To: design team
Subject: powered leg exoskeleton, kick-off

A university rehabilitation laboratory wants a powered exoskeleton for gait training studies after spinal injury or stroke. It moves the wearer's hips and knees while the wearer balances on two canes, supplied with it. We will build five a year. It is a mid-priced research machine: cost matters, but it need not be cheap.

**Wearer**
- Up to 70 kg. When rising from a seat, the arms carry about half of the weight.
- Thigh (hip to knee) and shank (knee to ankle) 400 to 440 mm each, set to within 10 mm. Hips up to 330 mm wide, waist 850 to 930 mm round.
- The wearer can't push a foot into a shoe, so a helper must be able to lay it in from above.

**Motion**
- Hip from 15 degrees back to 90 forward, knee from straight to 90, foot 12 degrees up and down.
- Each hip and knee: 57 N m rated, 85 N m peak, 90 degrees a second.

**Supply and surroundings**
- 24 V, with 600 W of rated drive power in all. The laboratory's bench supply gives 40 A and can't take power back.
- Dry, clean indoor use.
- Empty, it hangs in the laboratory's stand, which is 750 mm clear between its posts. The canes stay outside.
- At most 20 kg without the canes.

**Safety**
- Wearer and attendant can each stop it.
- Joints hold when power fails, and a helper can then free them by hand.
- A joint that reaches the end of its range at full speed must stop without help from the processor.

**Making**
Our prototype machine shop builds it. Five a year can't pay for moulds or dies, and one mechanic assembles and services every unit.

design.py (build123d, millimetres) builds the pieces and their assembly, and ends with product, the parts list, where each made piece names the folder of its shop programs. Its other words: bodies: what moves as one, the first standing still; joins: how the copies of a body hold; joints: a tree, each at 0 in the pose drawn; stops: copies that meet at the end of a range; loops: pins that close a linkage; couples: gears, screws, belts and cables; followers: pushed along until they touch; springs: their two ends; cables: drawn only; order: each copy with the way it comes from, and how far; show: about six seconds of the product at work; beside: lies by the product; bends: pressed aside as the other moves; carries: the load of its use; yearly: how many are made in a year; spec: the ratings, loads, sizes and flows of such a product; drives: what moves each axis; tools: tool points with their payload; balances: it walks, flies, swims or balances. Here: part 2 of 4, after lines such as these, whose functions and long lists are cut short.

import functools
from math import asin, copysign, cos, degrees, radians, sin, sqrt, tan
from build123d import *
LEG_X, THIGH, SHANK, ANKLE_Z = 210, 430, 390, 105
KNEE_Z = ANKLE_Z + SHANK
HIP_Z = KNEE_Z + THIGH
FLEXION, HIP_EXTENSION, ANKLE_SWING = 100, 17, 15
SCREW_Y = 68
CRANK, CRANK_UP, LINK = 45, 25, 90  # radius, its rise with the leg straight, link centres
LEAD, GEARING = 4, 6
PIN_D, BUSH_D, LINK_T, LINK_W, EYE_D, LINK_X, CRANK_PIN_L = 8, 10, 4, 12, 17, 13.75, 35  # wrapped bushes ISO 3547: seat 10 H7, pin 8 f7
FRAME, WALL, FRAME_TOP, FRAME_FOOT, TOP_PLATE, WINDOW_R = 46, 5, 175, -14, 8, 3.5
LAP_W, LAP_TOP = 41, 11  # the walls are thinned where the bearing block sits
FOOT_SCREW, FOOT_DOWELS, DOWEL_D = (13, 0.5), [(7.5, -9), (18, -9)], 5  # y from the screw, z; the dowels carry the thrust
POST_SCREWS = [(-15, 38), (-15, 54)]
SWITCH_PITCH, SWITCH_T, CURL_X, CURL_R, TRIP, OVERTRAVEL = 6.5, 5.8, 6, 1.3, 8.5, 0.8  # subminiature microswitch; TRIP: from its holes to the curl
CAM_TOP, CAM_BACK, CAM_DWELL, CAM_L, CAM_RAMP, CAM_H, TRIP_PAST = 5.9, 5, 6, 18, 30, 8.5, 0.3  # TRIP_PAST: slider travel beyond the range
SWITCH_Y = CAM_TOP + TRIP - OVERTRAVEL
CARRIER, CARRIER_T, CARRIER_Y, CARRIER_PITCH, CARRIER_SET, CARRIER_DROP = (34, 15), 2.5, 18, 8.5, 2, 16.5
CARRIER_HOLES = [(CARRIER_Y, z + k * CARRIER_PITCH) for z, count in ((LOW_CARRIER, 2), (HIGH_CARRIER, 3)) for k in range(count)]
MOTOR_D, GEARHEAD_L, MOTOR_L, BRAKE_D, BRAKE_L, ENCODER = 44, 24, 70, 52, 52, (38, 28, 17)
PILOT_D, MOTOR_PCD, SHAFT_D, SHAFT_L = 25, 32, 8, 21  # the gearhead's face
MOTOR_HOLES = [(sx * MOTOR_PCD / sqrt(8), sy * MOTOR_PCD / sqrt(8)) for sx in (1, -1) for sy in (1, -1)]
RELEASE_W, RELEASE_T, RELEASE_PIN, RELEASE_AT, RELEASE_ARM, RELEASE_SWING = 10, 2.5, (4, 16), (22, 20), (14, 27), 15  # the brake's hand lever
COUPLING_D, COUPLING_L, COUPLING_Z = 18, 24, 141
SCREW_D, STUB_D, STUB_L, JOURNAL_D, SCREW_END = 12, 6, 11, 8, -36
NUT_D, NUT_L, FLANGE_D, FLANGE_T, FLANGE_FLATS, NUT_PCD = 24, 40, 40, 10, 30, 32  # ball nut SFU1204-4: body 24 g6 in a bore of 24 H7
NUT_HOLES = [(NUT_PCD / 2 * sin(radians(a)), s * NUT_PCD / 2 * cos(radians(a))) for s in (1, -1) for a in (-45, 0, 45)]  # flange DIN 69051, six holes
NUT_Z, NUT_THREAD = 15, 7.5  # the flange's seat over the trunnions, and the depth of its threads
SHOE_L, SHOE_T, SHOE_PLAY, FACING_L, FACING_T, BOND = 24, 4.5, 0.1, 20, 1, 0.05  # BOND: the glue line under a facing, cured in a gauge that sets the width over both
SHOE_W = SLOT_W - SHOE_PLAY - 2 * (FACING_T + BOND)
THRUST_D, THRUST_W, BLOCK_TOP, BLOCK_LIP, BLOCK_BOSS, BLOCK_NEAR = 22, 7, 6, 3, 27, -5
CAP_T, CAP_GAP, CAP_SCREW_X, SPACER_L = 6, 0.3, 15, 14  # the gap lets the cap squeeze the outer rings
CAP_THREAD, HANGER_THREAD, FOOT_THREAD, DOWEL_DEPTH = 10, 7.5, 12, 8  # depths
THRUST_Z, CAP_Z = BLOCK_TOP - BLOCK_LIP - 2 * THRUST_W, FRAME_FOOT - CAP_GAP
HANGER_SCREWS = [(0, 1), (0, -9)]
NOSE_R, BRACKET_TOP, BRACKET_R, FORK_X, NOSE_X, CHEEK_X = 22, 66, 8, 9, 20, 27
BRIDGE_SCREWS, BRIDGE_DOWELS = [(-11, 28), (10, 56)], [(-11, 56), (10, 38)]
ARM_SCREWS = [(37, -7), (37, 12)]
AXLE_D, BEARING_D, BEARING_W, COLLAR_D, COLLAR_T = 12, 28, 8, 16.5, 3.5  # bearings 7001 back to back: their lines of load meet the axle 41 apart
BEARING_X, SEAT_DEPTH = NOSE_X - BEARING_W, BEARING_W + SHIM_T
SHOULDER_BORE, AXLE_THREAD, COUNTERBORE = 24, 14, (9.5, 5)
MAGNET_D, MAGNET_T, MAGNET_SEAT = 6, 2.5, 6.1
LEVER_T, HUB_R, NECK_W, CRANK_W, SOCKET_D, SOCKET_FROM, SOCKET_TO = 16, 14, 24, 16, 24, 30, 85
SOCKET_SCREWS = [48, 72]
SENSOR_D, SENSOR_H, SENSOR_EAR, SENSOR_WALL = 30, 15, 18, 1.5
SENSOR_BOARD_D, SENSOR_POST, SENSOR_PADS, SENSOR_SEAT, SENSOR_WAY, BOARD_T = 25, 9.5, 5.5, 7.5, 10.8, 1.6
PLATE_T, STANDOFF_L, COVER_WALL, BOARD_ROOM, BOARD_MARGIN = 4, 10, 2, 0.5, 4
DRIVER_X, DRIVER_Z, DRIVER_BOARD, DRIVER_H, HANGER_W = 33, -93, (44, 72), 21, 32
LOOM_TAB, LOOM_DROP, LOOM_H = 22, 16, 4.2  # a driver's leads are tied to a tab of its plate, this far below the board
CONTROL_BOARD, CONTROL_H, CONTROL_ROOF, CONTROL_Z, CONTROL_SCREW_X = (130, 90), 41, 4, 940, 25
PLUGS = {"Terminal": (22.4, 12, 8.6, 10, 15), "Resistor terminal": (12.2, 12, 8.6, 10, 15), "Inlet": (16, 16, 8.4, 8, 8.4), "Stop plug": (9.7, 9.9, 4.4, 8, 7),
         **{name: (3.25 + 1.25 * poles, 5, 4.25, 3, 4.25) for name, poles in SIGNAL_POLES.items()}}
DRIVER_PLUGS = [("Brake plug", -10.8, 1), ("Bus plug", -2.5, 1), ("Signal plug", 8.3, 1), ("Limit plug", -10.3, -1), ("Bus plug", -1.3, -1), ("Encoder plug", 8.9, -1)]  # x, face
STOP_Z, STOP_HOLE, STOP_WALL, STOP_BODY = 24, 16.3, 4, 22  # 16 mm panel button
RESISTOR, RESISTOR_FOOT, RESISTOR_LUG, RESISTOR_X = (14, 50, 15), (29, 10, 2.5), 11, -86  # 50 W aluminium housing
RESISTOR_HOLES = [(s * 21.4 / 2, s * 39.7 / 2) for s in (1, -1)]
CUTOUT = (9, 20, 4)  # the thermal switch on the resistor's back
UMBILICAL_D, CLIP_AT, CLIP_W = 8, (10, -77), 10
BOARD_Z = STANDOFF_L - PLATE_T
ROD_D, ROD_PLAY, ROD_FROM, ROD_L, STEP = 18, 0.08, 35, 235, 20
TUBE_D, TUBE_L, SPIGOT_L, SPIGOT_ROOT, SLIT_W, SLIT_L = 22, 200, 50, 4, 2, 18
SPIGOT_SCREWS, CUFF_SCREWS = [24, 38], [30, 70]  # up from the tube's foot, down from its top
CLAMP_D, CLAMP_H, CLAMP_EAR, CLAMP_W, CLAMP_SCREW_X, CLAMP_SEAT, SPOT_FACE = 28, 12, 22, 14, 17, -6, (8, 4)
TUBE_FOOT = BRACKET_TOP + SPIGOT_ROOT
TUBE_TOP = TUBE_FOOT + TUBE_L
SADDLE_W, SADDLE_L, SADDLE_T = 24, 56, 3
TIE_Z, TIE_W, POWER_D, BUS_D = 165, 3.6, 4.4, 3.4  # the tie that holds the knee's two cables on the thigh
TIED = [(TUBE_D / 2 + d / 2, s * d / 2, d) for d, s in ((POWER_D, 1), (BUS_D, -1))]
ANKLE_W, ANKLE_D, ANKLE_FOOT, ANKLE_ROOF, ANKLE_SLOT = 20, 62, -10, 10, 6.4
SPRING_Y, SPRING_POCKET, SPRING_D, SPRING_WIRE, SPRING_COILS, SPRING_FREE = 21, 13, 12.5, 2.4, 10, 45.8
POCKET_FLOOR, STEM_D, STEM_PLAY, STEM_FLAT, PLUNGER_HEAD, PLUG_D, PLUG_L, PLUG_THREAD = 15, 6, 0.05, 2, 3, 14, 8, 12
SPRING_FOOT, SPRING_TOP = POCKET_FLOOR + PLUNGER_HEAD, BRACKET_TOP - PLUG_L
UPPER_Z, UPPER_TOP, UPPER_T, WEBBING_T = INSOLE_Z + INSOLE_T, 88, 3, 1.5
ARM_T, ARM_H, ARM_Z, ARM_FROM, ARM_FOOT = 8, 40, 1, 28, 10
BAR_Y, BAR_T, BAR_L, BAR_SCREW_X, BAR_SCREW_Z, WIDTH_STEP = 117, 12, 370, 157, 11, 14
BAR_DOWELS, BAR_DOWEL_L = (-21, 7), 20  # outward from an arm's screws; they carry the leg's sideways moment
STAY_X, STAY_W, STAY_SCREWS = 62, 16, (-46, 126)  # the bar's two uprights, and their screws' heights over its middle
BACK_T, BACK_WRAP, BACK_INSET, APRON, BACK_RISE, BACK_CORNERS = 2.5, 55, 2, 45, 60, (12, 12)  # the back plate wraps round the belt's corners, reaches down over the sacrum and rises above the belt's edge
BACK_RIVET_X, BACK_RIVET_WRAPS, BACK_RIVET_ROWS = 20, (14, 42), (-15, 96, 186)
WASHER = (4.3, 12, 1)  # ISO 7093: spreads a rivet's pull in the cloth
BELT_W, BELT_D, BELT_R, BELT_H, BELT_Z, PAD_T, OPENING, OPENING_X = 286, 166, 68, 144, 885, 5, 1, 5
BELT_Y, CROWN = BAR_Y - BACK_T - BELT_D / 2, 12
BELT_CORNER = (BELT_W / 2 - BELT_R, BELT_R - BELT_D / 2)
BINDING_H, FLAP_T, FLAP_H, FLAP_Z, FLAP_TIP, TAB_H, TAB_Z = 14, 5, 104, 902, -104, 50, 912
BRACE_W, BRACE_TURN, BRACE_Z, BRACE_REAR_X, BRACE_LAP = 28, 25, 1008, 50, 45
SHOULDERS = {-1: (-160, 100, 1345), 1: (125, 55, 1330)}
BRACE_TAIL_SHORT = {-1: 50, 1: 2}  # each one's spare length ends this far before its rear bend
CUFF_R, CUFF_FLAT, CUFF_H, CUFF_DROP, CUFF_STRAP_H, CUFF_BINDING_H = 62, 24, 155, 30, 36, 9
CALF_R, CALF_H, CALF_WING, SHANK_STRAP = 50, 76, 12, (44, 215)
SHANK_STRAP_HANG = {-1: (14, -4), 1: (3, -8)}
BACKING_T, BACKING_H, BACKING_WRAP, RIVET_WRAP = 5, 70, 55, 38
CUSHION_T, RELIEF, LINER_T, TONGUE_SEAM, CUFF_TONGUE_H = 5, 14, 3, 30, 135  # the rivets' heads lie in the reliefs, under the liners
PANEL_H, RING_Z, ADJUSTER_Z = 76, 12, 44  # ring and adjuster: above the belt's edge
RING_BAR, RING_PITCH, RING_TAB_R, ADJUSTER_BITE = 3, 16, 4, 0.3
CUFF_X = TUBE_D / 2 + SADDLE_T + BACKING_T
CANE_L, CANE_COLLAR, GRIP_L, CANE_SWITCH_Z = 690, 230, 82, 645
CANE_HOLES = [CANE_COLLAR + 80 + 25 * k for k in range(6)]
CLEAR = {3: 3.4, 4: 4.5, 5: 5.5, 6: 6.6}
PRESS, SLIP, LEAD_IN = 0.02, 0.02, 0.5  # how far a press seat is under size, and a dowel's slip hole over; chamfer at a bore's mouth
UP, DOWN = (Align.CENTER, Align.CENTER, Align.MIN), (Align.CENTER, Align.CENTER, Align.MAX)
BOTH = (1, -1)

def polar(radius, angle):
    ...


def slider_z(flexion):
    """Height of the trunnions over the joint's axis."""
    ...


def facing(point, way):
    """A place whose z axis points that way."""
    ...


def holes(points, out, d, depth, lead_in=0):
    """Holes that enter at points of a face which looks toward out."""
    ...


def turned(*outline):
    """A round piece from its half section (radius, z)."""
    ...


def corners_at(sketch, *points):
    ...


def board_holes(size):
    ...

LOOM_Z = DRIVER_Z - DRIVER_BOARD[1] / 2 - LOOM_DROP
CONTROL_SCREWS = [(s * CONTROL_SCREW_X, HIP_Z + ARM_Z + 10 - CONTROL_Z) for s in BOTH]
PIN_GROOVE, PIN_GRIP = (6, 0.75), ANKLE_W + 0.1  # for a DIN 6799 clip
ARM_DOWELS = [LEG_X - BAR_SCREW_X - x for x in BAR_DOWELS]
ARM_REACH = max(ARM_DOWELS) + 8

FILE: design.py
def pelvis_arm(s):
    """Joins a hip bracket's inner cheek, at +x (s = 1) or -x, to the pelvis bar."""
    inner, foot = CHEEK_X + ARM_T, BAR_Y - ARM_FOOT
    with BuildPart() as arm:
        with BuildSketch(Plane.XY.offset(ARM_Z)) as plan:
            Polygon((CHEEK_X, ARM_FROM), (inner, ARM_FROM), (inner, foot), (ARM_REACH, foot), (ARM_REACH, BAR_Y), (CHEEK_X, BAR_Y), align=None)
            fillet(corners_at(plan, (inner, foot), (CHEEK_X, BAR_Y)), 8)
            chamfer(corners_at(plan, (inner, ARM_FROM)), 2)
        extrude(amount=ARM_H / 2, both=True)
        holes([(inner, y, z) for y, z in ARM_SCREWS + [(SCREW_Y + FOOT_SCREW[0], FOOT_SCREW[1])]], (1, 0, 0), CLEAR[5], ARM_T)
        holes([(inner, SCREW_Y + y, z) for y, z in FOOT_DOWELS], (1, 0, 0), DOWEL_D + SLIP, ARM_T)
        holes([(x, BAR_Y, ARM_Z) for x in ARM_DOWELS], (0, 1, 0), 6 - PRESS, ARM_FOOT, lead_in=LEAD_IN)
        holes([(LEG_X - BAR_SCREW_X, BAR_Y, ARM_Z + k * BAR_SCREW_Z) for k in BOTH], (0, 1, 0), CLEAR[6], ARM_FOOT)
        if s < 0:
            mirror(about=Plane.YZ, mode=Mode.REPLACE)
    return arm.part


def make_right_pelvis_arm():
    return pelvis_arm(1)


def make_left_pelvis_arm():
    return pelvis_arm(-1)


BAR_SETTINGS = [BAR_SCREW_X + k * WIDTH_STEP for k in (-1, 0, 1)]  # the legs stand 392 to 448 apart
BAR_M6 = [(s * x, t * BAR_SCREW_Z) for s in BOTH for x in BAR_SETTINGS for t in BOTH]
BAR_DOWEL_HOLES = [(s * x, 0) for s in BOTH for x in sorted({x + dx for x in BAR_SETTINGS for dx in BAR_DOWELS})]
BACK_SCREWS = [(s * STAY_X, z) for s in BOTH for z in STAY_SCREWS]
BAR_M5 = BACK_SCREWS + [(x, y + CONTROL_Z - HIP_Z - ARM_Z) for x, y in CONTROL_SCREWS]


def make_pelvis_bar():
    """Two uprights lead the hips' 170 N m into the back plate, with 490 N a screw."""
    low, high = STAY_SCREWS
    with BuildPart() as bar:
        with BuildSketch() as flat:
            RectangleRounded(BAR_L, ARM_H, 3)
            with Locations(*[(s * STAY_X, (low + high) / 2) for s in BOTH]):
                RectangleRounded(STAY_W, high - low + STAY_W, 3)
            fillet(corners_at(flat, *[(s * STAY_X + k * STAY_W / 2, t * ARM_H / 2) for s in BOTH for k in BOTH for t in BOTH]), 8)
        extrude(amount=BAR_T)
        holes([(x, y, BAR_T) for x, y in BAR_M6], (0, 0, 1), 6, BAR_T)
        holes([(x, y, BAR_T) for x, y in BAR_M5], (0, 0, 1), 5, BAR_T)
        holes([(x, y, 0) for x, y in BAR_DOWEL_HOLES], (0, 0, -1), 6 + SLIP, BAR_T, lead_in=LEAD_IN)
    return bar.part


BACK_SCREW_UP = HIP_Z + ARM_Z - BELT_Z


def on_back(s, angle, reach):
    """The point at that angle round one of the belt's rear corners, and that far from the corner's centre."""
    y, x = polar(reach, angle)
    return s * (BELT_CORNER[0] + x), y - BELT_CORNER[1]


def back_rivets():
    """Each rivet's place on the back plate, and its way out."""
    row = [((s * BACK_RIVET_X, BELT_D / 2 + BACK_T), 0) for s in BOTH] + [(on_back(s, a, BELT_R + BACK_T), s * a) for s in BOTH for a in BACK_RIVET_WRAPS]
    return [(Vector(*point, z), Vector(*polar(1, 90 - angle))) for z in BACK_RIVET_ROWS for point, angle in row]


def back_holes(screw_d):
    depth = BACK_T + PAD_T + 2
    holes([(x, BELT_D / 2 + BACK_T, BACK_SCREW_UP + z) for x, z in BACK_SCREWS], (0, 1, 0), screw_d, depth)
    for point, out in back_rivets():
        holes([point + out], out, 4.2, depth)


def back_layer(lift, thickness, inset=0):
    """A layer of the belt's back, from the apron up to the crown, that lies lift outside the belt."""
    with BuildPart() as layer:
        with BuildSketch(Plane.XY.offset(inset - APRON)):
            add(round_belt(lift, thickness))
            Polygon(*[on_back(s, BACK_WRAP, k * BELT_R) for s, k in ((1, 0), (1, 3), (-1, 3), (-1, 0))], align=None, mode=Mode.INTERSECT)
        extrude(amount=APRON + BELT_H + BACK_RISE - 2 * inset)
        for level, radius in zip((0, -1), BACK_CORNERS):
            rim = layer.edges().group_by(Axis.Z)[level].sort_by(Axis.X)
            fillet([rim[0], rim[-1]], radius)
        with BuildSketch(Plane.XZ.offset(-BELT_D / 2 - lift)):
            with BuildLine():
                arch = SagittaArc((-BELT_CORNER[0], BELT_H + BACK_RISE - inset), (BELT_CORNER[0], BELT_H + BACK_RISE - inset), CROWN)
                Line(arch @ 1, arch @ 0)
            make_face()
        extrude(amount=thickness, dir=(0, 1, 0))
    return layer.part


def make_back_plate():
    """A shell that bears on 240 x 250 of the back: 114 N m, both hips at their rating, press its edge on with 46 kPa."""
    with BuildPart() as plate:
        add(back_layer(0, BACK_T, BACK_INSET))
        back_holes(CLEAR[5])
    return plate.part


# ---------------------------------------------------------------- harness

def round_belt(lift, thickness):
    """The plan of a layer that lies lift outside the belt."""
    with BuildSketch() as ring:
        for grow, mode in ((lift + thickness, Mode.ADD), (lift, Mode.SUBTRACT)):
            RectangleRounded(BELT_W + 2 * grow, BELT_D + 2 * grow, BELT_R + grow, mode=mode)
    return ring.sketch


def make_belt():
    """Drawn pulled tight, 760 round; over its tongue it lets out to 1,040."""
    with BuildPart() as belt:
        extrude(round_belt(-PAD_T, PAD_T), amount=BELT_H)
        with Locations((OPENING_X, -BELT_D / 2)):
            Box(OPENING, 4 * PAD_T, BELT_H, align=UP, mode=Mode.SUBTRACT)
        add(back_layer(-PAD_T, PAD_T))
        back_holes(11)
    return belt.part


def belt_binding(s):
    """From the belt's opening round one side to the back plate."""
    front, side = OPENING_X + s * OPENING / 2, s * BELT_W
    far, near = (on_back(s, BACK_WRAP + 1, k * BELT_R) for k in (2, 0))
    with BuildPart() as binding:
        with BuildSketch():
            add(round_belt(0, WEBBING_T))
            Polygon(*[(front, -BELT_D), (side, -BELT_D), far, near, (front, 0)][::s], align=None, mode=Mode.INTERSECT)
        extrude(amount=BINDING_H / 2, both=True)
    return binding.part


def make_left_belt_binding():
    return belt_binding(1)


def make_right_belt_binding():
    return belt_binding(-1)


FLAP_END = BELT_CORNER[1] + 10


def make_belt_tongue():
    """Sewn inside the right half, it slides out from under the left; the flap hooks onto it."""
    seam = OPENING_X - TONGUE_SEAM
    with BuildPart() as tongue:
        with BuildSketch():
            add(round_belt(-PAD_T - LINER_T, LINER_T))
            Polygon((seam, -BELT_D), (BELT_W, -BELT_D), *[on_back(1, BACK_WRAP + 1, k * BELT_R) for k in (2, 0)], (seam, 0), align=None, mode=Mode.INTERSECT)
        extrude(amount=FLAP_H / 2, both=True)
    return tongue.part


def make_back_cushion():
    with BuildPart() as foam:
        add(back_layer(-PAD_T - CUSHION_T, CUSHION_T))
        for point, out in back_rivets():
            for depth in (0, PAD_T + 2 * CUSHION_T):  # in the corners the reliefs narrow inward, as the foam bends
                with BuildSketch(Plane(point - out * (BACK_T + depth), x_dir=(0, 0, 1), z_dir=out)):
                    Ellipse(RELIEF / 2, RELIEF / 2 * (1 - depth / BELT_R * (abs(point.X) > BELT_CORNER[0])))
            loft(mode=Mode.SUBTRACT)
        with Locations(*[(s * BRACE_REAR_X, BELT_D / 2 - PAD_T, BELT_H + BACK_RISE - BRACE_LAP - 1) for s in BOTH]):  # room for the suspenders' ends
            Box(BRACE_W + 2, 2 * CUSHION_T, BELT_H, align=UP, mode=Mode.SUBTRACT)
    return foam.part


def make_back_liner():
    return back_layer(-PAD_T - CUSHION_T - LINER_T, LINER_T)


def flap_layer(lift, thickness, height):
    """From the belt's left side to a round tip, which hooks onto the other half."""
    with BuildPart() as flap:
        with BuildSketch():
            add(round_belt(lift, thickness))
            Polygon((0, -BELT_D), (BELT_W, -BELT_D), (BELT_W, FLAP_END), (0, FLAP_END), align=None, mode=Mode.INTERSECT)
        extrude(amount=height / 2, both=True)
        with BuildSketch(Plane.XZ.offset(BELT_D / 2 + lift)):
            with Locations((FLAP_TIP + FLAP_H / 2, 0)):
                Circle(height / 2)
                Rectangle(-FLAP_TIP - FLAP_H / 2, height, align=(Align.MIN, Align.CENTER))
        extrude(amount=thickness)
    return flap.part


def make_belt_flap():
    return flap_layer(0, FLAP_T, FLAP_H)


def make_flap_panel():
    return flap_layer(FLAP_T, WEBBING_T, PANEL_H)


def make_flap_binding():
    straight = BELT_CORNER[0] - FLAP_TIP - FLAP_H / 2
    with BuildPart() as binding:
        with BuildSketch():
            for r, mode in ((FLAP_H / 2, Mode.ADD), (FLAP_H / 2 - CUFF_BINDING_H, Mode.SUBTRACT)):
                Circle(r, mode=mode)
                Rectangle(straight, 2 * r, align=(Align.MIN, Align.CENTER), mode=mode)
        extrude(amount=2 * WEBBING_T)
    return binding.part


def make_pull_tab():
    x, y = -BELT_CORNER[0], BELT_CORNER[1]
    reach = polar(2 * BELT_R, 245)
    with BuildPart() as tab:
        with BuildSketch():
            add(round_belt(0, 2 * WEBBING_T))
            Polygon((x, FLAP_END), (-BELT_W, FLAP_END), (-BELT_W, y + reach[1]), (x + reach[0], y + reach[1]), (x, y), align=None, mode=Mode.INTERSECT)
        extrude(amount=TAB_H)
    return tab.part


def side_strap(s):
    """The belt's side pull: sewn to the belt, folded outward and hanging toward the thigh cuff."""
    t, fold = 2 * WEBBING_T, 8
    with BuildPart() as strap:
        with BuildSketch():
            with Locations((fold, fold)):
                Circle(fold)
                Circle(fold - t, mode=Mode.SUBTRACT)
                Rectangle(fold, fold, align=(Align.MAX, Align.MAX), mode=Mode.INTERSECT)
            with Locations((0, fold)):
                Rectangle(t, 20, align=(Align.MIN, Align.MIN))
        extrude(amount=-30)
        with BuildSketch(Plane.XZ) as wing:
            Polygon((fold, 0), (fold, -54), (-42, -54), (-14, -150), (4, -150), (27, -48), (27, 0), align=None)
            fillet([v for v in wing.vertices() if v.X != fold], 8)
        extrude(amount=-t)
        if s < 0:
            mirror(about=Plane.YZ, mode=Mode.REPLACE)
    return strap.part


def make_left_side_strap():
    return side_strap(1)


def make_right_side_strap():
    return side_strap(-1)


def ribbon(stations, width, thickness):
    """Webbing through stations (corner, the direction across it there, bend radius); the ends have no radius."""
    square = lambda v, across: (v - across * v.dot(across)).normalized()
    with BuildPart() as band:
        start, side = stations[0][0], stations[0][1] * width / 2
        for (before, _, _), (corner, across, radius), (after, _, _) in zip(stations, stations[1:], stations[2:] + stations[-1:]):
            into = square(corner - before, across)
            out = square(after - corner, across) if radius else into
            angle = into.get_angle(out)
            reach, edge = radius * tan(radians(angle / 2)), across * width / 2
            end = corner - into * reach
            extrude(Face(Wire.make_polygon([start - side, start + side, end + edge, end - edge])), amount=thickness / 2, both=True)
            if radius:
                section = Face.make_rect(width, thickness, Plane(end, x_dir=across, z_dir=into))
                add(Solid.revolve(section, angle, Axis(end + square(out, into) * radius, into.cross(out))))
            start, side = corner + out * reach, edge
    return band.part


def brace_foot(s, z):
    """Where a suspender stands over the belt's front corner."""
    x, y = polar(BELT_R + WEBBING_T - RING_TAB_R, BRACE_TURN - 90)
    return Plane((s * (BELT_CORNER[0] + x), BELT_Y + BELT_CORNER[1] + y, z), x_dir=(*polar(1, s * BRACE_TURN), 0), z_dir=(0, 0, 1))


def webbing_fold(radius):
    """Half a turn of webbing over the x axis."""
    with BuildPart() as fold:
        with BuildSketch():
            with Locations((0, radius + WEBBING_T / 2)):
                Rectangle(BRACE_W, WEBBING_T)
        revolve(axis=Axis.X, revolution_arc=180)
    return fold.part


def make_ring_tab():
    """Folded through a suspender's ring, and sewn to both faces of the belt."""
    top = BELT_Z + BELT_H + RING_Z - (RING_PITCH - RING_BAR) / 2 - RING_TAB_R - BRACE_Z
    with BuildPart() as tab:
        with Locations(*[(0, s * (RING_TAB_R + WEBBING_T / 2)) for s in BOTH]):
            Box(BRACE_W, WEBBING_T, top, align=UP)
        with Locations((0, 0, top)):
            add(webbing_fold(RING_TAB_R))
    return tab.part


def suspender(s):
    """From inside the belt's back, across it, over the shoulder and down through adjuster and ring.

    Drawn shortened: the spare runs back through the adjuster and along the strap, where its end hooks on. Let out, it clears shoulders 530 above the hips.
    """
    top, along_x, gap = BELT_Z + BELT_H - BRACE_Z, Vector(1, 0, 0), (RING_BAR + WEBBING_T) / 2
    ring = brace_foot(s, top + RING_Z + RING_PITCH / 2)
    rear = Vector(-s * BRACE_REAR_X, BELT_Y + BELT_D / 2 - PAD_T - WEBBING_T / 2 + gap, top + BACK_RISE - BRACE_LAP)
    chest, shoulder, back = ring.origin + (0, 0, 55), Vector(SHOULDERS[s]) - (0, 0, BRACE_Z), rear + (0, 0, BRACE_LAP + CROWN)
    ridge = ring.x_dir.cross(shoulder - chest).cross(along_x.cross(shoulder - back)).normalized()
    ridge *= copysign(1, ridge.X)
    middle = [(ring.origin, ring.x_dir, 0), (chest, ring.x_dir, 40), (shoulder, ridge, 22), (back, along_x, 30), (rear, along_x, 0)]
    outs = [across.cross(after - corner).normalized() for (corner, across, _), (after, _, _) in zip(middle, middle[1:])]
    mitres = [(a + b) / (1 + a.dot(b)) for a, b in zip(outs[:1] + outs, outs + outs[-1:])]
    strap, spare = ([(corner + mitre * lift, across, radius and radius + lift) for (corner, across, radius), mitre in zip(middle, mitres)] for lift in (-gap, gap))
    tip = spare[3][0] + (shoulder - back).normalized() * BRACE_TAIL_SHORT[s]
    with BuildPart() as webbing:
        add(ribbon(strap, BRACE_W, WEBBING_T))
        with Locations(Location(ring) * Rot(180, 0, 0)):
            add(webbing_fold(RING_BAR / 2))
        add(ribbon([*spare[:3], (tip, along_x, 0)], BRACE_W, WEBBING_T))
    return webbing.part


def make_left_suspender():
    return suspender(1)


def make_right_suspender():
    return suspender(-1)


def round_cuff(radius, lift, thickness):
    """The plan of a layer that lies lift outside a cuff; the cuff's flat side is at x = 0."""
    with BuildSketch() as ring:
        with Locations((-radius, 0)):
            for grow, mode in ((lift + thickness, Mode.ADD), (lift, Mode.SUBTRACT)):
                SlotCenterToCenter(CUFF_FLAT, 2 * (radius + grow), rotation=90, mode=mode)
    return ring.sketch


def on_cuff(radius, angle, reach):
    """The point at that angle round a cuff from its flat side, and that far from the arc's centre."""
    x, y = polar(reach, angle)
    return x - radius, y + copysign(CUFF_FLAT / 2, angle)


def cuff_rivets(radius):
    return [((*on_cuff(radius, s * RIVET_WRAP, radius + BACKING_T), t * STEP), (*polar(1, s * RIVET_WRAP), 0)) for s in BOTH for t in BOTH]


def cuff_holes(radius, screw_d):
    depth = BACKING_T + PAD_T + 3
    holes([(BACKING_T, 0, s * STEP) for s in BOTH], (1, 0, 0), screw_d, depth)
    for point, out in cuff_rivets(radius):
        holes([Vector(point) + out], out, 4.2, depth)


def cuff_sector(radius, lift, thickness):
    """A layer that reaches as far round a cuff as its backing."""
    with BuildPart() as shell:
        with BuildSketch():
            add(round_cuff(radius, lift, thickness))
            Polygon(*[on_cuff(radius, a * BACKING_WRAP, k * radius) for a, k in ((-1, 0), (-1, 2), (1, 2), (1, 0))], align=None, mode=Mode.INTERSECT)
        extrude(amount=BACKING_H / 2, both=True)
    return shell.part


def backing(radius):
    with BuildPart() as shell:
        add(cuff_sector(radius, 0, BACKING_T))
        cuff_holes(radius, CLEAR[5])
    return shell.part


def cushion(radius):
    half = degrees(RELIEF / 2 / (radius - PAD_T - CUSHION_T))
    with BuildPart() as foam:
        add(cuff_sector(radius, -PAD_T - CUSHION_T, CUSHION_T))
        holes([(0, 0, s * STEP) for s in BOTH], (1, 0, 0), RELIEF, PAD_T + CUSHION_T)
        with BuildSketch(*[Plane.XY.offset(s * STEP) for s in BOTH]):
            for s in BOTH:
                Polygon(*[on_cuff(radius, s * RIVET_WRAP + a * half, k * radius) for a, k in ((0, 0), (-1, 1), (1, 1))], align=None)
        extrude(amount=RELIEF / 2, both=True, mode=Mode.SUBTRACT)
    return foam.part


def liner(radius):
    return cuff_sector(radius, -PAD_T - CUSHION_T - LINER_T, LINER_T)


def make_thigh_cushion():
    return cushion(CUFF_R)


def make_calf_cushion():
    return cushion(CALF_R)


def make_thigh_liner():
    return liner(CUFF_R)


def make_calf_liner():
    return liner(CALF_R)


def make_thigh_backing():
    return backing(CUFF_R)


def make_calf_backing():
    return backing(CALF_R)


def make_thigh_cuff():
    with BuildPart() as cuff:
        with BuildSketch(Plane.XY.offset(-CUFF_DROP)):
            add(round_cuff(CUFF_R, -PAD_T, PAD_T))
            with Locations((-2 * CUFF_R, 0)):
                Rectangle(4 * PAD_T, OPENING, mode=Mode.SUBTRACT)
        extrude(amount=CUFF_H / 2, both=True)
        cuff_holes(CUFF_R, 11)
    return cuff.part


def make_cuff_tongue():
    """Sewn inside one half of the cuff, it slides out from under the other; the strap hooks onto it."""
    seam, wrap = degrees((TONGUE_SEAM - CUFF_FLAT / 2) / CUFF_R) - 180, BACKING_WRAP + 3
    with BuildPart() as tongue:
        with BuildSketch(Plane.XY.offset(-CUFF_DROP)):
            add(round_cuff(CUFF_R, -PAD_T - LINER_T, LINER_T))
            Polygon(on_cuff(CUFF_R, wrap, 0), on_cuff(CUFF_R, wrap, 3 * CUFF_R), on_cuff(CUFF_R, 135, 3 * CUFF_R), on_cuff(CUFF_R, seam, 3 * CUFF_R), on_cuff(CUFF_R, -90, 0), align=None, mode=Mode.INTERSECT)
        extrude(amount=CUFF_TONGUE_H / 2, both=True)
    return tongue.part


def make_cuff_binding():
    with BuildPart() as binding:
        with BuildSketch():
            add(round_cuff(CUFF_R, 0, WEBBING_T))
            with Locations((-2 * CUFF_R, 0)):
                Rectangle(4 * PAD_T, OPENING, mode=Mode.SUBTRACT)
        extrude(amount=CUFF_BINDING_H / 2, both=True)
    return binding.part


def make_cuff_strap():
    """Runs round from the backing's front edge and hooks on beyond the cuff's opening; it lets the cuff out from 410 round to 540, and always holds on 50 cm2."""
    wrap = BACKING_WRAP + 3
    with BuildPart() as strap:
        with BuildSketch():
            add(round_cuff(CUFF_R, 0, WEBBING_T))
            Polygon(*[on_cuff(CUFF_R, a, k * CUFF_R) for a, k in ((-wrap, 0), (-wrap, 3), (wrap, 3), (wrap, 0))], align=None, mode=Mode.SUBTRACT)
        extrude(amount=CUFF_STRAP_H / 2, both=True)
    return strap.part


def make_calf_pad():
    with BuildPart() as pad:
        with BuildSketch():
            add(round_cuff(CALF_R, -PAD_T, PAD_T))
            with Locations((-CALF_R, 0)):
                Rectangle(2 * CALF_R, 4 * CALF_R, align=(Align.MAX, Align.CENTER), mode=Mode.SUBTRACT)
            with Locations(*[(-CALF_R, s * (CALF_R + (CUFF_FLAT - PAD_T) / 2)) for s in BOTH]):
                Rectangle(CALF_WING, PAD_T, align=(Align.MAX, Align.CENTER))
        extrude(amount=CALF_H / 2, both=True)
        cuff_holes(CALF_R, 11)
    return pad.part


def make_shank_strap():
    width, length = SHANK_STRAP
    across, (drop, swing) = Vector(1, 0, 0), polar(length / 2, 8)
    end = Vector(0, swing, width / 2 - length / 2 - drop)
    with BuildPart() as strap:
        add(ribbon([(Vector(), across, 0), (Vector(0, 0, width / 2 - length / 2), across, 150), (end, across, 0)], width, 2 * WEBBING_T))
        with Locations(facing(end, (0, drop, swing))):
            Cylinder(width / 2, 2 * WEBBING_T)
    return strap.part


# ---------------------------------------------------------------- bought

HEADS = {"cap": {2: (3.8, 2, 1.5), 3: (5.5, 3, 2.5), 4: (7, 4, 3), 5: (8.5, 5, 4), 6: (10, 6, 5)},  # ISO 4762: head, height, key
         "button": {3: (5.7, 1.65, 2), 4: (7.6, 2.2, 2.5), 5: (9.5, 2.75, 3), 6: (10.5, 3.3, 4)}}  # ISO 7380
# Every machine screw that has no lock nut is set with medium thread locker.
SCREWS = {"Motor screw": ("cap", 4, 16), "Cap screw": ("cap", 4, 14), "Nut screw": ("cap", 4, 16), "Shoe screw": ("cap", 4, 8), "Dog screw": ("cap", 4, 16),
          "Bridge screw": ("cap", 5, 14), "Post screw": ("button", 4, 8), "Foot screw": ("button", 5, 16), "Arm screw": ("button", 5, 16),
          "Arm bolt": ("button", 5, 25), "Axle screw": ("button", 6, 16), "Sensor cap screw": ("button", 3, 10), "Switch screw": ("cap", 2, 8), "Carrier screw": ("button", 3, 6),
          "Hanger screw": ("button", 4, 10), "Driver cover screw": ("button", 3, 20), "Control cover screw": ("cap", 3, 40), "Control screw": ("button", 5, 12),
          "Back screw": ("button", 5, 14), "Bar screw": ("cap", 6, 20), "Socket screw": ("button", 5, 20), "Spigot screw": ("button", 5, 16),
          "Cuff screw": ("button", 5, 25), "Clamp screw": ("cap", 4, 12), "Sole screw": ("button", 5, 14), "Resistor screw": ("button", 3, 6), "Clip screw": ("button", 3, 8),
          "Guard screw": ("button", 3, 8), "Cord screw": ("button", 3, 6)}


@functools.cache
def make_screw(kind, d, length):
    head, high, key = HEADS[kind][d]
    r, h, tip = d / 2, head / 2, 0.12 * d
    crown = {"cap": [(r, 0), (h, 0), (h, 0.9 * high), (h - 0.1 * high, high)],
             "button": [(r, 0), (h, 0), (h, 0.15 * high), (0.9 * h, 0.4 * high), (0.7 * h, 0.75 * high), (0.42 * h, high)]}[kind]
    with BuildPart() as screw:
        add(turned((0, -length), (r - tip, -length), (r, tip - length), *crown, (0, crown[-1][1])))
        with BuildSketch(Plane.XY.offset(crown[-1][1])):
            RegularPolygon(key / 2, 6, major_radius=False)
        extrude(amount=-0.55 * high, mode=Mode.SUBTRACT)
    return screw.part


def make_tapping_screw():
    return turned((0, -6.5), (0.2, -6.5), (1.1, -4.74), (1.1, 0), (2.1, 0), (2.1, 1.06), (1.4, 1.83), (0, 1.83))


def make_nut(d, flats, height):
    with BuildPart() as nut:
        with BuildSketch():
            RegularPolygon(flats / 2, 6, major_radius=False)
            Circle(d / 2, mode=Mode.SUBTRACT)
        extrude(amount=height)
    return nut.part


def make_lock_nut(d, flats, hexagon, height):
    with BuildPart() as nut:
        add(make_nut(d, flats, hexagon))
        add(turned((d / 2, hexagon), (0.47 * flats, hexagon), (0.4 * flats, height), (d / 2, height)))
    return nut.part


def make_dowel(d, length):
    r, c = d / 2, d / 10
    return turned((0, 0), (r - c, 0), (r, c), (r, length - c), (r - c, length), (0, length))


def make_pull_dowel(length):
    """Its M3 thread draws it out of a blind hole."""
    with BuildPart() as dowel:
        add(make_dowel(DOWEL_D, length))
        holes([(0, 0, length)], (0, 0, 1), 3, 6)
    return dowel.part


def make_ring(bore, outside, width):
    return turned((bore / 2, 0), (outside / 2, 0), (outside / 2, width), (bore / 2, width))

def rivet_grip(plate):
    return plate + PAD_T + WASHER[2]


def make_rivet(grip):
    return turned((0, 2.4), (2, 1.8), (3.5, 0), (2, 0), (2, -grip), (3.5, -grip), (2, -grip - 1.8), (0, -grip - 2.4))


def make_e_clip():
    with BuildPart() as clip:
        add(make_ring(PIN_GROOVE[0], 12, 0.7))
        Box(12, 5.2, 2, align=(Align.MIN, Align.CENTER, Align.CENTER), mode=Mode.SUBTRACT)
    return clip.part


MOTOR_TOP = GEARHEAD_L + MOTOR_L
BRAKE_TOP = MOTOR_TOP + BRAKE_L


def make_gearhead():
    r = MOTOR_D / 2
    with BuildPart() as case:
        add(turned((4.03, -2), (PILOT_D / 2, -2), (PILOT_D / 2, 0), (r, 0), (r, GEARHEAD_L - 0.3), (r - 0.3, GEARHEAD_L), (17, GEARHEAD_L), (17, 12), (4.03, 12)))
        holes([(x, y, 0) for x, y in MOTOR_HOLES], (0, 0, -1), 4, 10)
    return case.part


def make_gearhead_shaft():
    return turned((0, -SHAFT_L), (SHAFT_D / 2, -SHAFT_L), (SHAFT_D / 2, 12.05), (16, 12.05), (16, GEARHEAD_L - 0.1), (4, GEARHEAD_L - 0.1), (4, 15), (0, 15))


def make_motor_stator():
    r, low = MOTOR_D / 2, GEARHEAD_L
    return turned((3.03, low), (r - 0.3, low), (r, low + 0.3), (r, MOTOR_TOP), (3.03, MOTOR_TOP), (3.03, MOTOR_TOP - 6), (15, MOTOR_TOP - 6), (15, low + 6), (3.03, low + 6))


def make_motor_rotor():
    """Pinion, armature, brake disc and code wheel on one shaft."""
    steps = [(3, 16, GEARHEAD_L + 6.05), (14.5, GEARHEAD_L + 6.05, MOTOR_TOP - 6.05), (3, MOTOR_TOP - 6.05, MOTOR_TOP + 12), (19, MOTOR_TOP + 12, MOTOR_TOP + 15),
             (3, MOTOR_TOP + 15, BRAKE_TOP + 7), (11, BRAKE_TOP + 7, BRAKE_TOP + 8), (3, BRAKE_TOP + 8, BRAKE_TOP + 12)]
    return turned((0, steps[0][1]), *[(r, z) for r, *ends in steps for z in ends], (0, steps[-1][2]))


RELEASE_PIVOT = Pos(0, RELEASE_AT[0], MOTOR_TOP + RELEASE_AT[1])


def make_brake():
    r, disc = BRAKE_D / 2, MOTOR_TOP + 12
    with BuildPart() as can:
        add(turned((4, MOTOR_TOP), (r - 0.5, MOTOR_TOP), (r, MOTOR_TOP + 0.5), (r, BRAKE_TOP - 1), (r - 1, BRAKE_TOP), (4, BRAKE_TOP), (4, disc + 3.2), (20, disc + 3.2), (20, disc - 0.2), (4, disc - 0.2)))
        with Locations(RELEASE_PIVOT):  # the hand lever's seat and window
            Cylinder(RELEASE_PIN[0] / 2 + 0.03, RELEASE_PIN[1] + 0.2, rotation=(0, 90, 0), mode=Mode.SUBTRACT)
            with Locations((0, 0, -RELEASE_T / 2)):
                Box(RELEASE_W + 0.2, r, RELEASE_PIN[0], align=(Align.CENTER, Align.MIN, Align.MIN), mode=Mode.SUBTRACT)
    return can.part


def make_brake_lever():
    """Squeezed against the can, it lifts the brake without power, and a helper can move the joint. Let go, the brake's springs return it."""
    (out, up), t = RELEASE_ARM, RELEASE_T
    with BuildPart() as lever:
        with BuildSketch(Plane.YZ) as side:
            Polygon((0, -t / 2), (out, -t / 2), (out, up), (out - t, up), (out - t, t / 2), (0, t / 2), align=None)
            fillet(corners_at(side, (out - t, t / 2)), t)
            fillet(corners_at(side, (out, -t / 2)), 2 * t)
        extrude(amount=RELEASE_W / 2, both=True)
        Cylinder(RELEASE_PIN[0] / 2, RELEASE_PIN[1], rotation=(0, 90, 0))
    return lever.part


def make_encoder():
    with BuildPart() as encoder:
        with BuildSketch(Plane.XY.offset(BRAKE_TOP)):
            RectangleRounded(*ENCODER[:2], 11)
        extrude(amount=ENCODER[2])
        chamfer(encoder.edges().group_by(Axis.Z)[-1], 1)
        holes([(0, 0, BRAKE_TOP)], (0, 0, -1), 24, 14)
    return encoder.part


def make_coupling():
    r = COUPLING_D / 2
    with BuildPart() as coupling:
        add(turned((STUB_D / 2, 0), (r - 0.5, 0), (r, 0.5), (r, 9), (r - 1, 9), (r - 1, 15), (r, 15), (r, COUPLING_L - 0.5), (r - 0.5, COUPLING_L),
                   (SHAFT_D / 2, COUPLING_L), (SHAFT_D / 2, STUB_L + 1), (STUB_D / 2, STUB_L + 1)))
        for z in (4.5, COUPLING_L - 4.5):  # slit and clamp screw of each hub
            with Locations((r, 0, z)):
                Box(2 * r, 1, 9, mode=Mode.SUBTRACT)
            holes([(6, -r, z)], (0, -1, 0), 4.6, 5.5)
    return coupling.part


def make_ball_screw():
    r, shoulder, top = SCREW_D / 2, THRUST_Z + 2 * THRUST_W, COUPLING_Z - 1
    tracks = [p for z in range(shoulder + 5, top - 2, LEAD) for p in ((r, z - 1.2), (r - 0.9, z - 0.45), (r - 0.9, z + 0.45), (r, z + 1.2))]
    return turned((0, SCREW_END), (JOURNAL_D / 2, SCREW_END), (JOURNAL_D / 2, shoulder), (r, shoulder), *tracks, (r, top), (STUB_D / 2, top), (STUB_D / 2, COUPLING_Z + STUB_L), (0, COUPLING_Z + STUB_L))


def make_ball_nut():
    with BuildPart() as nut:
        with BuildSketch():
            Circle(FLANGE_D / 2)
            Rectangle(FLANGE_FLATS, FLANGE_D + 2, mode=Mode.INTERSECT)
            with Locations(*NUT_HOLES):
                Circle(CLEAR[4] / 2, mode=Mode.SUBTRACT)
        extrude(amount=FLANGE_T)
        Cylinder(NUT_D / 2 - 0.01, NUT_L - FLANGE_T, align=DOWN)
        Hole(SCREW_D / 2 + 0.03)
    return nut.part


def make_shoe_facing():
    with BuildPart() as strip:
        Box(FACING_L, FACING_T, SHOE_T, align=UP)
    return strip.part


def make_spring_plug():
    with BuildPart() as screw:
        Cylinder(PLUG_D / 2, PLUG_L, align=DOWN)
        chamfer(screw.edges().filter_by(GeomType.CIRCLE), 0.7)
        with BuildSketch():
            RegularPolygon(3, 6, major_radius=False)
        extrude(amount=-5, mode=Mode.SUBTRACT)
    return screw.part


LEAF_ROOT, LEAF_KNEE, LEAF_T = (-6, -1.5), -5.4, 0.3  # the leaf's heel is let into the housing


def make_limit_switch():
    with BuildPart() as switch:
        with BuildSketch():
            with Locations((0, 1.5)):
                Rectangle(12.8, 6.5, align=(Align.CENTER, Align.MAX))
            with Locations((SWITCH_PITCH / 2, 0), (-SWITCH_PITCH / 2, 0)):
                Circle(1.05, mode=Mode.SUBTRACT)
        extrude(amount=SWITCH_T / 2, both=True)
        with Locations(*[(x, 3, 0) for x in (-5.1, 0, 5.1)]):
            Box(0.5, 3, 1)
        add(make_switch_leaf(), mode=Mode.SUBTRACT)
    return switch.part


def make_switch_leaf():
    with BuildPart() as leaf:
        with BuildSketch():
            x, y = LEAF_ROOT
            near, level = CURL_X - CURL_R, CURL_R - TRIP
            with Locations((CURL_X, level)):
                Circle(CURL_R)
                Circle(CURL_R - LEAF_T, mode=Mode.SUBTRACT)
                Rectangle(3 * CURL_R, 2 * CURL_R, align=(Align.CENTER, Align.MAX), mode=Mode.INTERSECT)
            Polygon((x, y), (x, LEAF_KNEE), (near, level), (near + LEAF_T, level), (near + LEAF_T, level + LEAF_T), (x + LEAF_T, LEAF_KNEE + LEAF_T), (x + LEAF_T, y), align=None)
        extrude(amount=1.5, both=True)
    return leaf.part


def make_plug(name):
    """The board's edge is at y = 0."""
    wide, deep, high, outside, plug_high = PLUGS[name]
    with BuildPart() as pair:
        Box(wide, deep, high, align=(Align.CENTER, Align.MAX, Align.MIN))
        Box(wide - 1.5, outside, plug_high, align=(Align.CENTER, Align.MIN, Align.MIN))
        if "terminal" in name.lower():
            holes([(x, outside / 2, plug_high) for x in POLES if abs(x) < wide / 2 - 2], (0, 0, 1), 3.8, 2)
    return pair.part


POLES = [5.08 * (k - 1.5) for k in range(4)]


def make_stop_button():
    return turned((0, -STOP_BODY), (7.5, -STOP_BODY), (7.5, -9), (8, -9), (8, 0), (11, 0), (11, 5), (7, 5), (7, 10), (15, 10), (15, 15), (11, 19), (0, 20))


GLAND_Y, GLAND_L = 19, 12
SWITCH_BOX = (20, 18)


def make_cane_switch():
    with BuildPart() as switch:
        Cylinder(14, 18)
        with BuildSketch(Plane.XZ):
            RectangleRounded(*SWITCH_BOX, 4)
        extrude(amount=-26)
        with Locations(facing((0, 26, 0), (0, 1, 0))):
            Cylinder(7, 5, align=UP)
        with BuildSketch(Plane((-SWITCH_BOX[0] / 2, GLAND_Y, 0), z_dir=(-1, 0, 0))):  # the gland that grips the cord
            RegularPolygon(4, 6, major_radius=False)
        extrude(amount=GLAND_L)
        Hole(11)
    return switch.part


def make_braking_resistor():
    wide, long, high = RESISTOR
    with BuildPart() as resistor:
        Box(wide, long, high, align=UP)
        with Locations(*[(x / 2, y) for x, y in RESISTOR_HOLES]):
            Box(RESISTOR_FOOT[0] - RESISTOR_HOLES[0][0], *RESISTOR_FOOT[1:], align=UP)
        with Locations((0, 0, high / 2)):
            Cylinder(1.5, long + 2 * RESISTOR_LUG, rotation=(90, 0, 0))
        with Locations((0, 0, high)):
            Box(*CUTOUT, align=UP)
        holes([(x, y, RESISTOR_FOOT[2]) for x, y in RESISTOR_HOLES], (0, 0, 1), 3.2, RESISTOR_FOOT[2])
    return resistor.part


def make_clip(d):
    r = d / 2
    with BuildPart() as clip:
        with BuildSketch(Plane.XZ):
            with Locations((-CLIP_AT[0], 0)):
                Rectangle(CLIP_AT[0] + 4, 2, align=(Align.MIN, Align.MIN))
            with Locations((-CLIP_AT[0], r + 1)):
                Circle(r + 1)
                Circle(r, mode=Mode.SUBTRACT)
        extrude(amount=CLIP_W / 2, both=True)
        holes([(0, 0, 2)], (0, 0, 1), CLEAR[3], 2)
    return clip.part


def make_adjuster():
    """Both runs of the webbing pass it, and it jams them on its middle bar."""
    with BuildPart() as frame:
        with BuildSketch(Plane.XZ):
            RectangleRounded(BRACE_W + 8, 24, 4)
            with Locations((0, 5), (0, -5)):
                Rectangle(BRACE_W + 1, 6, mode=Mode.SUBTRACT)
        extrude(amount=RING_BAR + WEBBING_T, both=True)
        with Locations(*[(0, s * (RING_BAR + WEBBING_T) / 2) for s in BOTH]):  # the webbing runs straight through
            Box(BRACE_W + 1, WEBBING_T - ADJUSTER_BITE, BRACE_W, mode=Mode.SUBTRACT)
    return frame.part


def make_suspender_ring():
    with BuildPart() as ring:
        with BuildSketch(Plane.XZ, mode=Mode.PRIVATE) as loop:
            RectangleRounded(BRACE_W + 2 * RING_BAR, RING_PITCH, RING_BAR)
        with BuildSketch(Plane.YZ):
            with Locations((0, RING_PITCH / 2)):
                Circle(RING_BAR / 2)
        sweep(path=loop.sketch.wire())
    return ring.part


def make_loom_tie():
    with BuildPart() as tie:
        with BuildSketch():
            with Locations((0, (LOOM_H - PLATE_T) / 2)):
                RectangleRounded(LOOM_TAB + 2, PLATE_T + LOOM_H + 2, 1)
                Rectangle(LOOM_TAB, PLATE_T + LOOM_H, mode=Mode.SUBTRACT)
            with Locations((0, -PLATE_T - 0.5)):
                Rectangle(5, 4, align=(Align.CENTER, Align.MAX))
        extrude(amount=TIE_W / 2, both=True)
    return tie.part


def make_cable_tie():
    with BuildPart() as tie:
        with BuildSketch():
            for grow, mode in ((1, Mode.ADD), (0, Mode.SUBTRACT)):
                add(round_bundle(grow), mode=mode)
            with Locations((0, -TUBE_D / 2 - 0.5)):
                Rectangle(5, 4, align=(Align.CENTER, Align.MAX))
        extrude(amount=TIE_W / 2, both=True)
    return tie.part


def round_bundle(grow):
    """The plan of the thigh's tube with the cables on its outer side."""
    r, reach = TUBE_D / 2 + grow, POWER_D + 0.3 + grow
    lean = degrees(asin((r - reach) / TIED[0][0]))
    with BuildSketch() as plan:
        Circle(r)
        with Locations((TIED[0][0], 0)):
            Circle(reach)
        near, far = polar(r, 90 - lean), polar(reach, 90 - lean)
        Polygon((near[0], -near[1]), (TIED[0][0] + far[0], -far[1]), (TIED[0][0] + far[0], far[1]), near, align=None)
    return plan.sketch


def make_cane_ferrule():
    with BuildPart() as ferrule:
        Sphere(17)
        with Locations((0, 0, 5)):
            Cone(16, 11.5, 32, align=UP)
        for z, r in ((4, 16.5), (12, 15)):  # ribs
            with Locations((0, 0, z)):
                Torus(r, 1.3)
        holes([(0, 0, 37)], (0, 0, 1), 19, 27)
    return ferrule.part


def make_cane_shaft():
    with BuildPart() as shaft:  # the lower tube slides in the upper and is held by a button
        add(turned((8.3, 10), (9.5, 10), (9.5, CANE_COLLAR), (11, CANE_COLLAR), (11, CANE_L - 30), (9.8, CANE_L - 30), (9.8, CANE_COLLAR + 60), (8.3, CANE_COLLAR + 60)))
        holes([(0, -11, z) for z in CANE_HOLES], (0, -1, 0), 6, 3)
        with Locations(facing((0, -11, CANE_HOLES[2]), (0, -1, 0))):
            add(turned((0, -1.2), (3.2, -1.2), (3.2, 1), (2, 2.2), (0, 2.6)))
    return shaft.part


def make_cane_collar():
    return turned((9.5, CANE_COLLAR - 16), (11.5, CANE_COLLAR - 16), (12.5, CANE_COLLAR - 12), (12.5, CANE_COLLAR + 6), (11, CANE_COLLAR + 6), (11, CANE_COLLAR), (9.5, CANE_COLLAR))


def make_cane_handle():
    """Its grip ends in a fluted knob."""
    with BuildPart(mode=Mode.PRIVATE) as grip:
        add(turned((0, -30), (8, -29), (12, -23), (15, -5), (15, 20), (13, 50), (12, 70), (13, GRIP_L), (15, GRIP_L), (15, GRIP_L + 9), (11, GRIP_L + 13), (0, GRIP_L + 14)))
        with Locations((0, 0, GRIP_L)), PolarLocations(16, 12):
            Cylinder(2, 14, align=UP, mode=Mode.SUBTRACT)
    with BuildPart() as handle:
        with Locations(facing((0, 0, CANE_L), (1, 0, 0))):
            add(grip.part)
        with Locations((0, 0, CANE_L - 30)):
            Cylinder(12, 30, align=UP)
    return handle.part


# ---------------------------------------------------------------- where the copies sit

SIDES = {"right": -1, "left": 1}
DRIVES = {f"{side} {joint}": (Pos(s * LEG_X, 0, z) * Rot(0, 0, turn), s if joint == "hip" else -s)  # its place, and which way along its x is outward
          for joint, z, turn in (("hip", HIP_Z, 0), ("knee", KNEE_Z, 180)) for side, s in SIDES.items()}
SLIDER_Z, CRANK_PIN = slider_z(0), polar(CRANK, CRANK_UP)
PLATE_Y, DOWEL_X = SCREW_Y + FRAME / 2, LAP_W / 2 - DOWEL_DEPTH + 0.5


def at(point, x, z):
    return Location(Plane(point, x_dir=x, z_dir=z))


def sideways(x, points, sides=BOTH, y0=0):
    """Places on the faces at +-x that look outward."""
    return [facing((s * x, y0 + y, z), (s, 0, 0)) for s in sides for y, z in points]


def board_seats(base, size, height):
    corners = [base * Pos(x, y) for x, y in board_holes(size)]
    return [c * Pos(0, 0, -PLATE_T) for c in corners], [c * Pos(0, 0, height) for c in corners]


def socket_seat(base, size, x, edge, face=1):
    return base * Pos(x, edge * size[1] / 2, BOARD_Z + BOARD_T * (face > 0)) * Rot(0, 0, 90 - 90 * edge) * Rot(0, 90 - 90 * face, 0)


def grouped(pairs):
    return {name: [seat for other, seat in pairs if other == name] for name, _ in pairs}


def switch_lines(name):
    """The height of each switch's middle, and which way the cam comes at it. From trip to hard stop the slider has 3.8 mm in flexion, and 1.5 at the knee or 1.3 at the hip in extension."""
    lead = CAM_DWELL / 2 + OVERTRAVEL / tan(radians(CAM_RAMP)) + CURL_R * tan(radians(CAM_RAMP / 2))
    return [(slider_z(end) + way * (TRIP_PAST + lead - CURL_X), way) for end, way in ((-HIP_EXTENSION * ("hip" in name), 1), (FLEXION, -1))]


def switch_seats(name, out):
    return [at((out * (FRAME / 2 + CARRIER_T + SWITCH_T / 2), SCREW_Y + SWITCH_Y, z), (0, 0, way), (-way, 0, 0)) for z, way in switch_lines(name)]


def drive_seats(name):
    place, out = DRIVES[name]
    hip = "hip" in name
    screw, here, down = Pos(0, SCREW_Y), Pos(), Rot(180, 0, 0)
    slider, motor = screw * Pos(0, 0, SLIDER_Z), screw * Pos(0, 0, FRAME_TOP)
    brake = motor * Rot(0, 0, 0 if hip else 180)  # every hand lever points to the rear
    links = [at((x, SCREW_Y, SLIDER_Z), (0, CRANK_PIN[0] - SCREW_Y, CRANK_PIN[1] - SLIDER_Z), (1, 0, 0)) for x in (LINK_X, -LINK_X - LINK_T)]
    thrust = [screw * Pos(0, 0, THRUST_Z + k * THRUST_W) for k in (1, 0)]
    sensor = at((out * NOSE_X, 0, 0), (0, 0, -out), (out, 0, 0))
    sensor_board = sensor * Pos(0, 0, SENSOR_SEAT) * down
    driver = at((out * DRIVER_X, PLATE_Y, DRIVER_Z), (1, 0, 0), (0, -1, 0))
    standoffs, cover_screws = board_seats(driver, DRIVER_BOARD, DRIVER_H)
    switches, plain = switch_seats(name, out), [out] if hip else BOTH
    shoes = [at((s * (FRAME / 2 - WALL), SCREW_Y, SLIDER_Z), (0, 0, -s), (s, 0, 0)) for s in (-out, out)]
    seats = {
        "Drive frame": [screw], "Bearing block": [screw], "Ball screw": [screw], "Coupling": [screw * Pos(0, 0, COUPLING_Z)],
        **{piece: [motor] for piece in ("Gearhead", "Gearhead shaft", "Motor stator", "Motor rotor", "Encoder")},
        "Brake": [brake], "Brake lever": [brake * RELEASE_PIVOT],
        "Motor screw": [motor * Pos(x, y, -TOP_PLATE) * down for x, y in MOTOR_HOLES],
        "Thrust inner ring": thrust, "Thrust outer ring": thrust, "Bearing cap": [screw * Pos(0, 0, CAP_Z)],
        "Cap screw": [screw * Pos(s * CAP_SCREW_X, 0, CAP_Z - CAP_T) * down for s in BOTH],
        "Screw spacer": [screw * Pos(0, 0, THRUST_Z - SPACER_L)], "Lock nut": [screw * Pos(0, 0, THRUST_Z - SPACER_L) * down],
        "Slider": [slider], "Ball nut": [slider * Pos(0, 0, NUT_Z)], "Nut screw": [slider * Pos(x, y, NUT_Z + FLANGE_T) for x, y in NUT_HOLES],
        "Guide shoe": shoes[:1], "Cam shoe": shoes[1:], "Shoe facing": [shoe * Pos(0, s * ((SHOE_W + FACING_T) / 2 + BOND)) for shoe in shoes for s in BOTH],
        "Shoe screw": [shoes[0] * Pos(0, 0, SHOE_T)], "Dog screw": [shoes[1] * Pos(0, 0, SHOE_T + CAM_H)],
        "Link": links, "Trunnion bush": links, "Bush": [link * Pos(LINK, 0) for link in links],
        "Crank pin": [facing((0, *CRANK_PIN), (1, 0, 0))], "Lever": [here],
        "Cheek A": [here], "Cheek B": [here], "Hip bridge" if hip else "Knee bridge": [here],
        "Bridge screw": sideways(NOSE_X - COUNTERBORE[1], BRIDGE_SCREWS), "Bridge dowel": sideways(-16, BRIDGE_DOWELS, [1]),
        "Post screw": sideways(CHEEK_X, POST_SCREWS, y0=SCREW_Y),
        "Foot screw": sideways(CHEEK_X, [FOOT_SCREW], plain, SCREW_Y), "Foot dowel": sideways(DOWEL_X, FOOT_DOWELS, plain, SCREW_Y),
        "Joint inner ring": sideways(BEARING_X, [(0, 0)]), "Joint outer ring": sideways(BEARING_X, [(0, 0)]), "Joint shim": sideways(NOSE_X - SEAT_DEPTH, [(0, 0)]),
        "Axle": sideways(NOSE_X, [(0, 0)], [out]), "Magnet": sideways(NOSE_X + COLLAR_T - MAGNET_T, [(0, 0)], [out]),
        "Axle washer": sideways(NOSE_X, [(0, 0)], [-out]), "Axle screw": sideways(NOSE_X + COLLAR_T, [(0, 0)], [-out]),
        "Sensor cap": [sensor], "Sensor board": [sensor_board], "Sensor board screw": [sensor_board * Pos(s * SENSOR_POST, 0, BOARD_T) for s in BOTH],
        "Sensor cap screw": [sensor * Pos(s * SENSOR_EAR, 0, 3) for s in BOTH],
        "Switch carrier": [at((out * (FRAME + CARRIER_T) / 2, SCREW_Y, z), (0, 0, way), (-way, 0, 0)) for z, way in switch_lines(name)],
        "Carrier screw": sideways(FRAME / 2 + CARRIER_T, CARRIER_HOLES[2 + hip:4 + hip] + CARRIER_HOLES[:2], [out], SCREW_Y),
        "Limit switch": switches, "Switch leaf": switches,
        "Switch screw": [facing((switch * Pos(s * SWITCH_PITCH / 2, 0)).position + (out * SWITCH_T / 2, 0, 0), (out, 0, 0)) for switch in switches for s in BOTH],
        "Driver plate": [at((0, PLATE_Y + PLATE_T * (out > 0), 0), (out, 0, 0), (0, -out, 0))],
        "Hanger screw": [facing((x, PLATE_Y + PLATE_T, z), (0, 1, 0)) for x, z in HANGER_SCREWS],
        "Standoff": standoffs, "Driver board": [driver * Pos(0, 0, BOARD_Z)], "Driver cover": [driver], "Driver cover screw": cover_screws,
        "Terminal": [socket_seat(driver, DRIVER_BOARD, 0, 1)], **grouped([(plug, socket_seat(driver, DRIVER_BOARD, x, -1, face)) for plug, x, face in DRIVER_PLUGS]),
        "Loom tie": [Pos(out * DRIVER_X, PLATE_Y, LOOM_Z) * Rot(0, 0, 180)],
    }
    if hip:
        seats |= {("Right" if out < 0 else "Left") + " pelvis arm": [here], "Arm screw": sideways(CHEEK_X + ARM_T, ARM_SCREWS, [-out]),
                  "Arm bolt": sideways(CHEEK_X + ARM_T, [FOOT_SCREW], [-out], SCREW_Y), "Arm dowel": sideways(DOWEL_X, FOOT_DOWELS, [-out], SCREW_Y),
                  "Bar dowel": [facing((-out * x, BAR_Y - BAR_DOWEL_L / 2, ARM_Z), (0, 1, 0)) for x in ARM_DOWELS]}
    return {piece: [place * seat for seat in places] for piece, places in seats.items()}


def link_seats(s, thigh):
    """A thigh or shank link with its cuff, drawn about the joint at its foot; +x is outward."""
    foot, length = (KNEE_Z, THIGH) if thigh else (ANKLE_Z, SHANK)
    place, radius = Pos(s * LEG_X, 0, foot) * Rot(0, 0, 90 - 90 * s), CUFF_R if thigh else CALF_R
    middle = TUBE_TOP - sum(CUFF_SCREWS) / 2
    cuff = Pos(-CUFF_X, 0, middle)
    collars = [Pos(0, 0, z - k * CLAMP_H / 2) * Rot(90 - 90 * k * s, 0, 0) * Pos(0, 0, -CLAMP_H / 2) for z, k in ((TUBE_TOP, 1), (TUBE_FOOT, -1))]
    rivets = [cuff * facing(point, out) for point, out in cuff_rivets(radius)]
    seats = {
        "Leg rod": [Pos(0, 0, length - ROD_FROM)], "Socket screw": sideways(SOCKET_D / 2, [(0, length - z) for z in SOCKET_SCREWS], [-1]),
        "Leg tube": [Pos(0, 0, TUBE_FOOT)], "Spigot screw": sideways(TUBE_D / 2, [(0, TUBE_FOOT + z) for z in SPIGOT_SCREWS], [1]),
        "Clamp collar": collars, "Clamp screw": [collar * facing((CLAMP_SCREW_X, CLAMP_SEAT, CLAMP_H / 2), (0, -1, 0)) for collar in collars],
        "Cuff saddle": [at((-TUBE_D / 2 - SADDLE_T, 0, middle), (0, 0, 1), (1, 0, 0))],
        "Cuff screw": sideways(CUFF_X, [(0, TUBE_TOP - z) for z in CUFF_SCREWS], [-1]),
        **{f"{'Thigh' if thigh else 'Calf'} {layer}": [cuff] for layer in ("backing", "cuff" if thigh else "pad", "cushion", "liner")},
        "Cuff rivet": rivets, "Rivet washer": [rivet * Pos(0, 0, -rivet_grip(BACKING_T)) for rivet in rivets],
    }
    if thigh:
        seats |= {"Cuff binding": [cuff * Pos(0, 0, k * (CUFF_H - CUFF_BINDING_H) / 2 - CUFF_DROP) for k in BOTH], "Cuff strap": [cuff], "Cuff tongue": [cuff],
                  "Cable tie": [Pos(0, 0, TIE_Z) * Rot(90 + 90 * s, 0, 0)]}
    else:
        wing = CALF_R + CUFF_FLAT / 2 + WEBBING_T
        seats |= {"Shank strap": [cuff * Pos(SHANK_STRAP[0] / 2 - CALF_R - CALF_WING, k * wing, 10) * Rot(0, hang, 0) * Rot(0, 0, 90 - 90 * k) for k, hang in zip((-s, s), SHANK_STRAP_HANG[s])],
                  "Ankle fork": [Pos()], "Ankle pin": sideways(ANKLE_W / 2, [(0, 0)], [-1]), "Ankle clip": sideways(ANKLE_W / 2 + 0.12, [(0, 0)], [1]),
                  **{piece: [Pos(0, k * SPRING_Y, z) for k in BOTH] for piece, z in (("Ankle plunger", 0), ("Ankle spring", SPRING_FOOT), ("Spring plug", BRACKET_TOP))}}
    return {piece: [place * seat for seat in places] for piece, places in seats.items()}
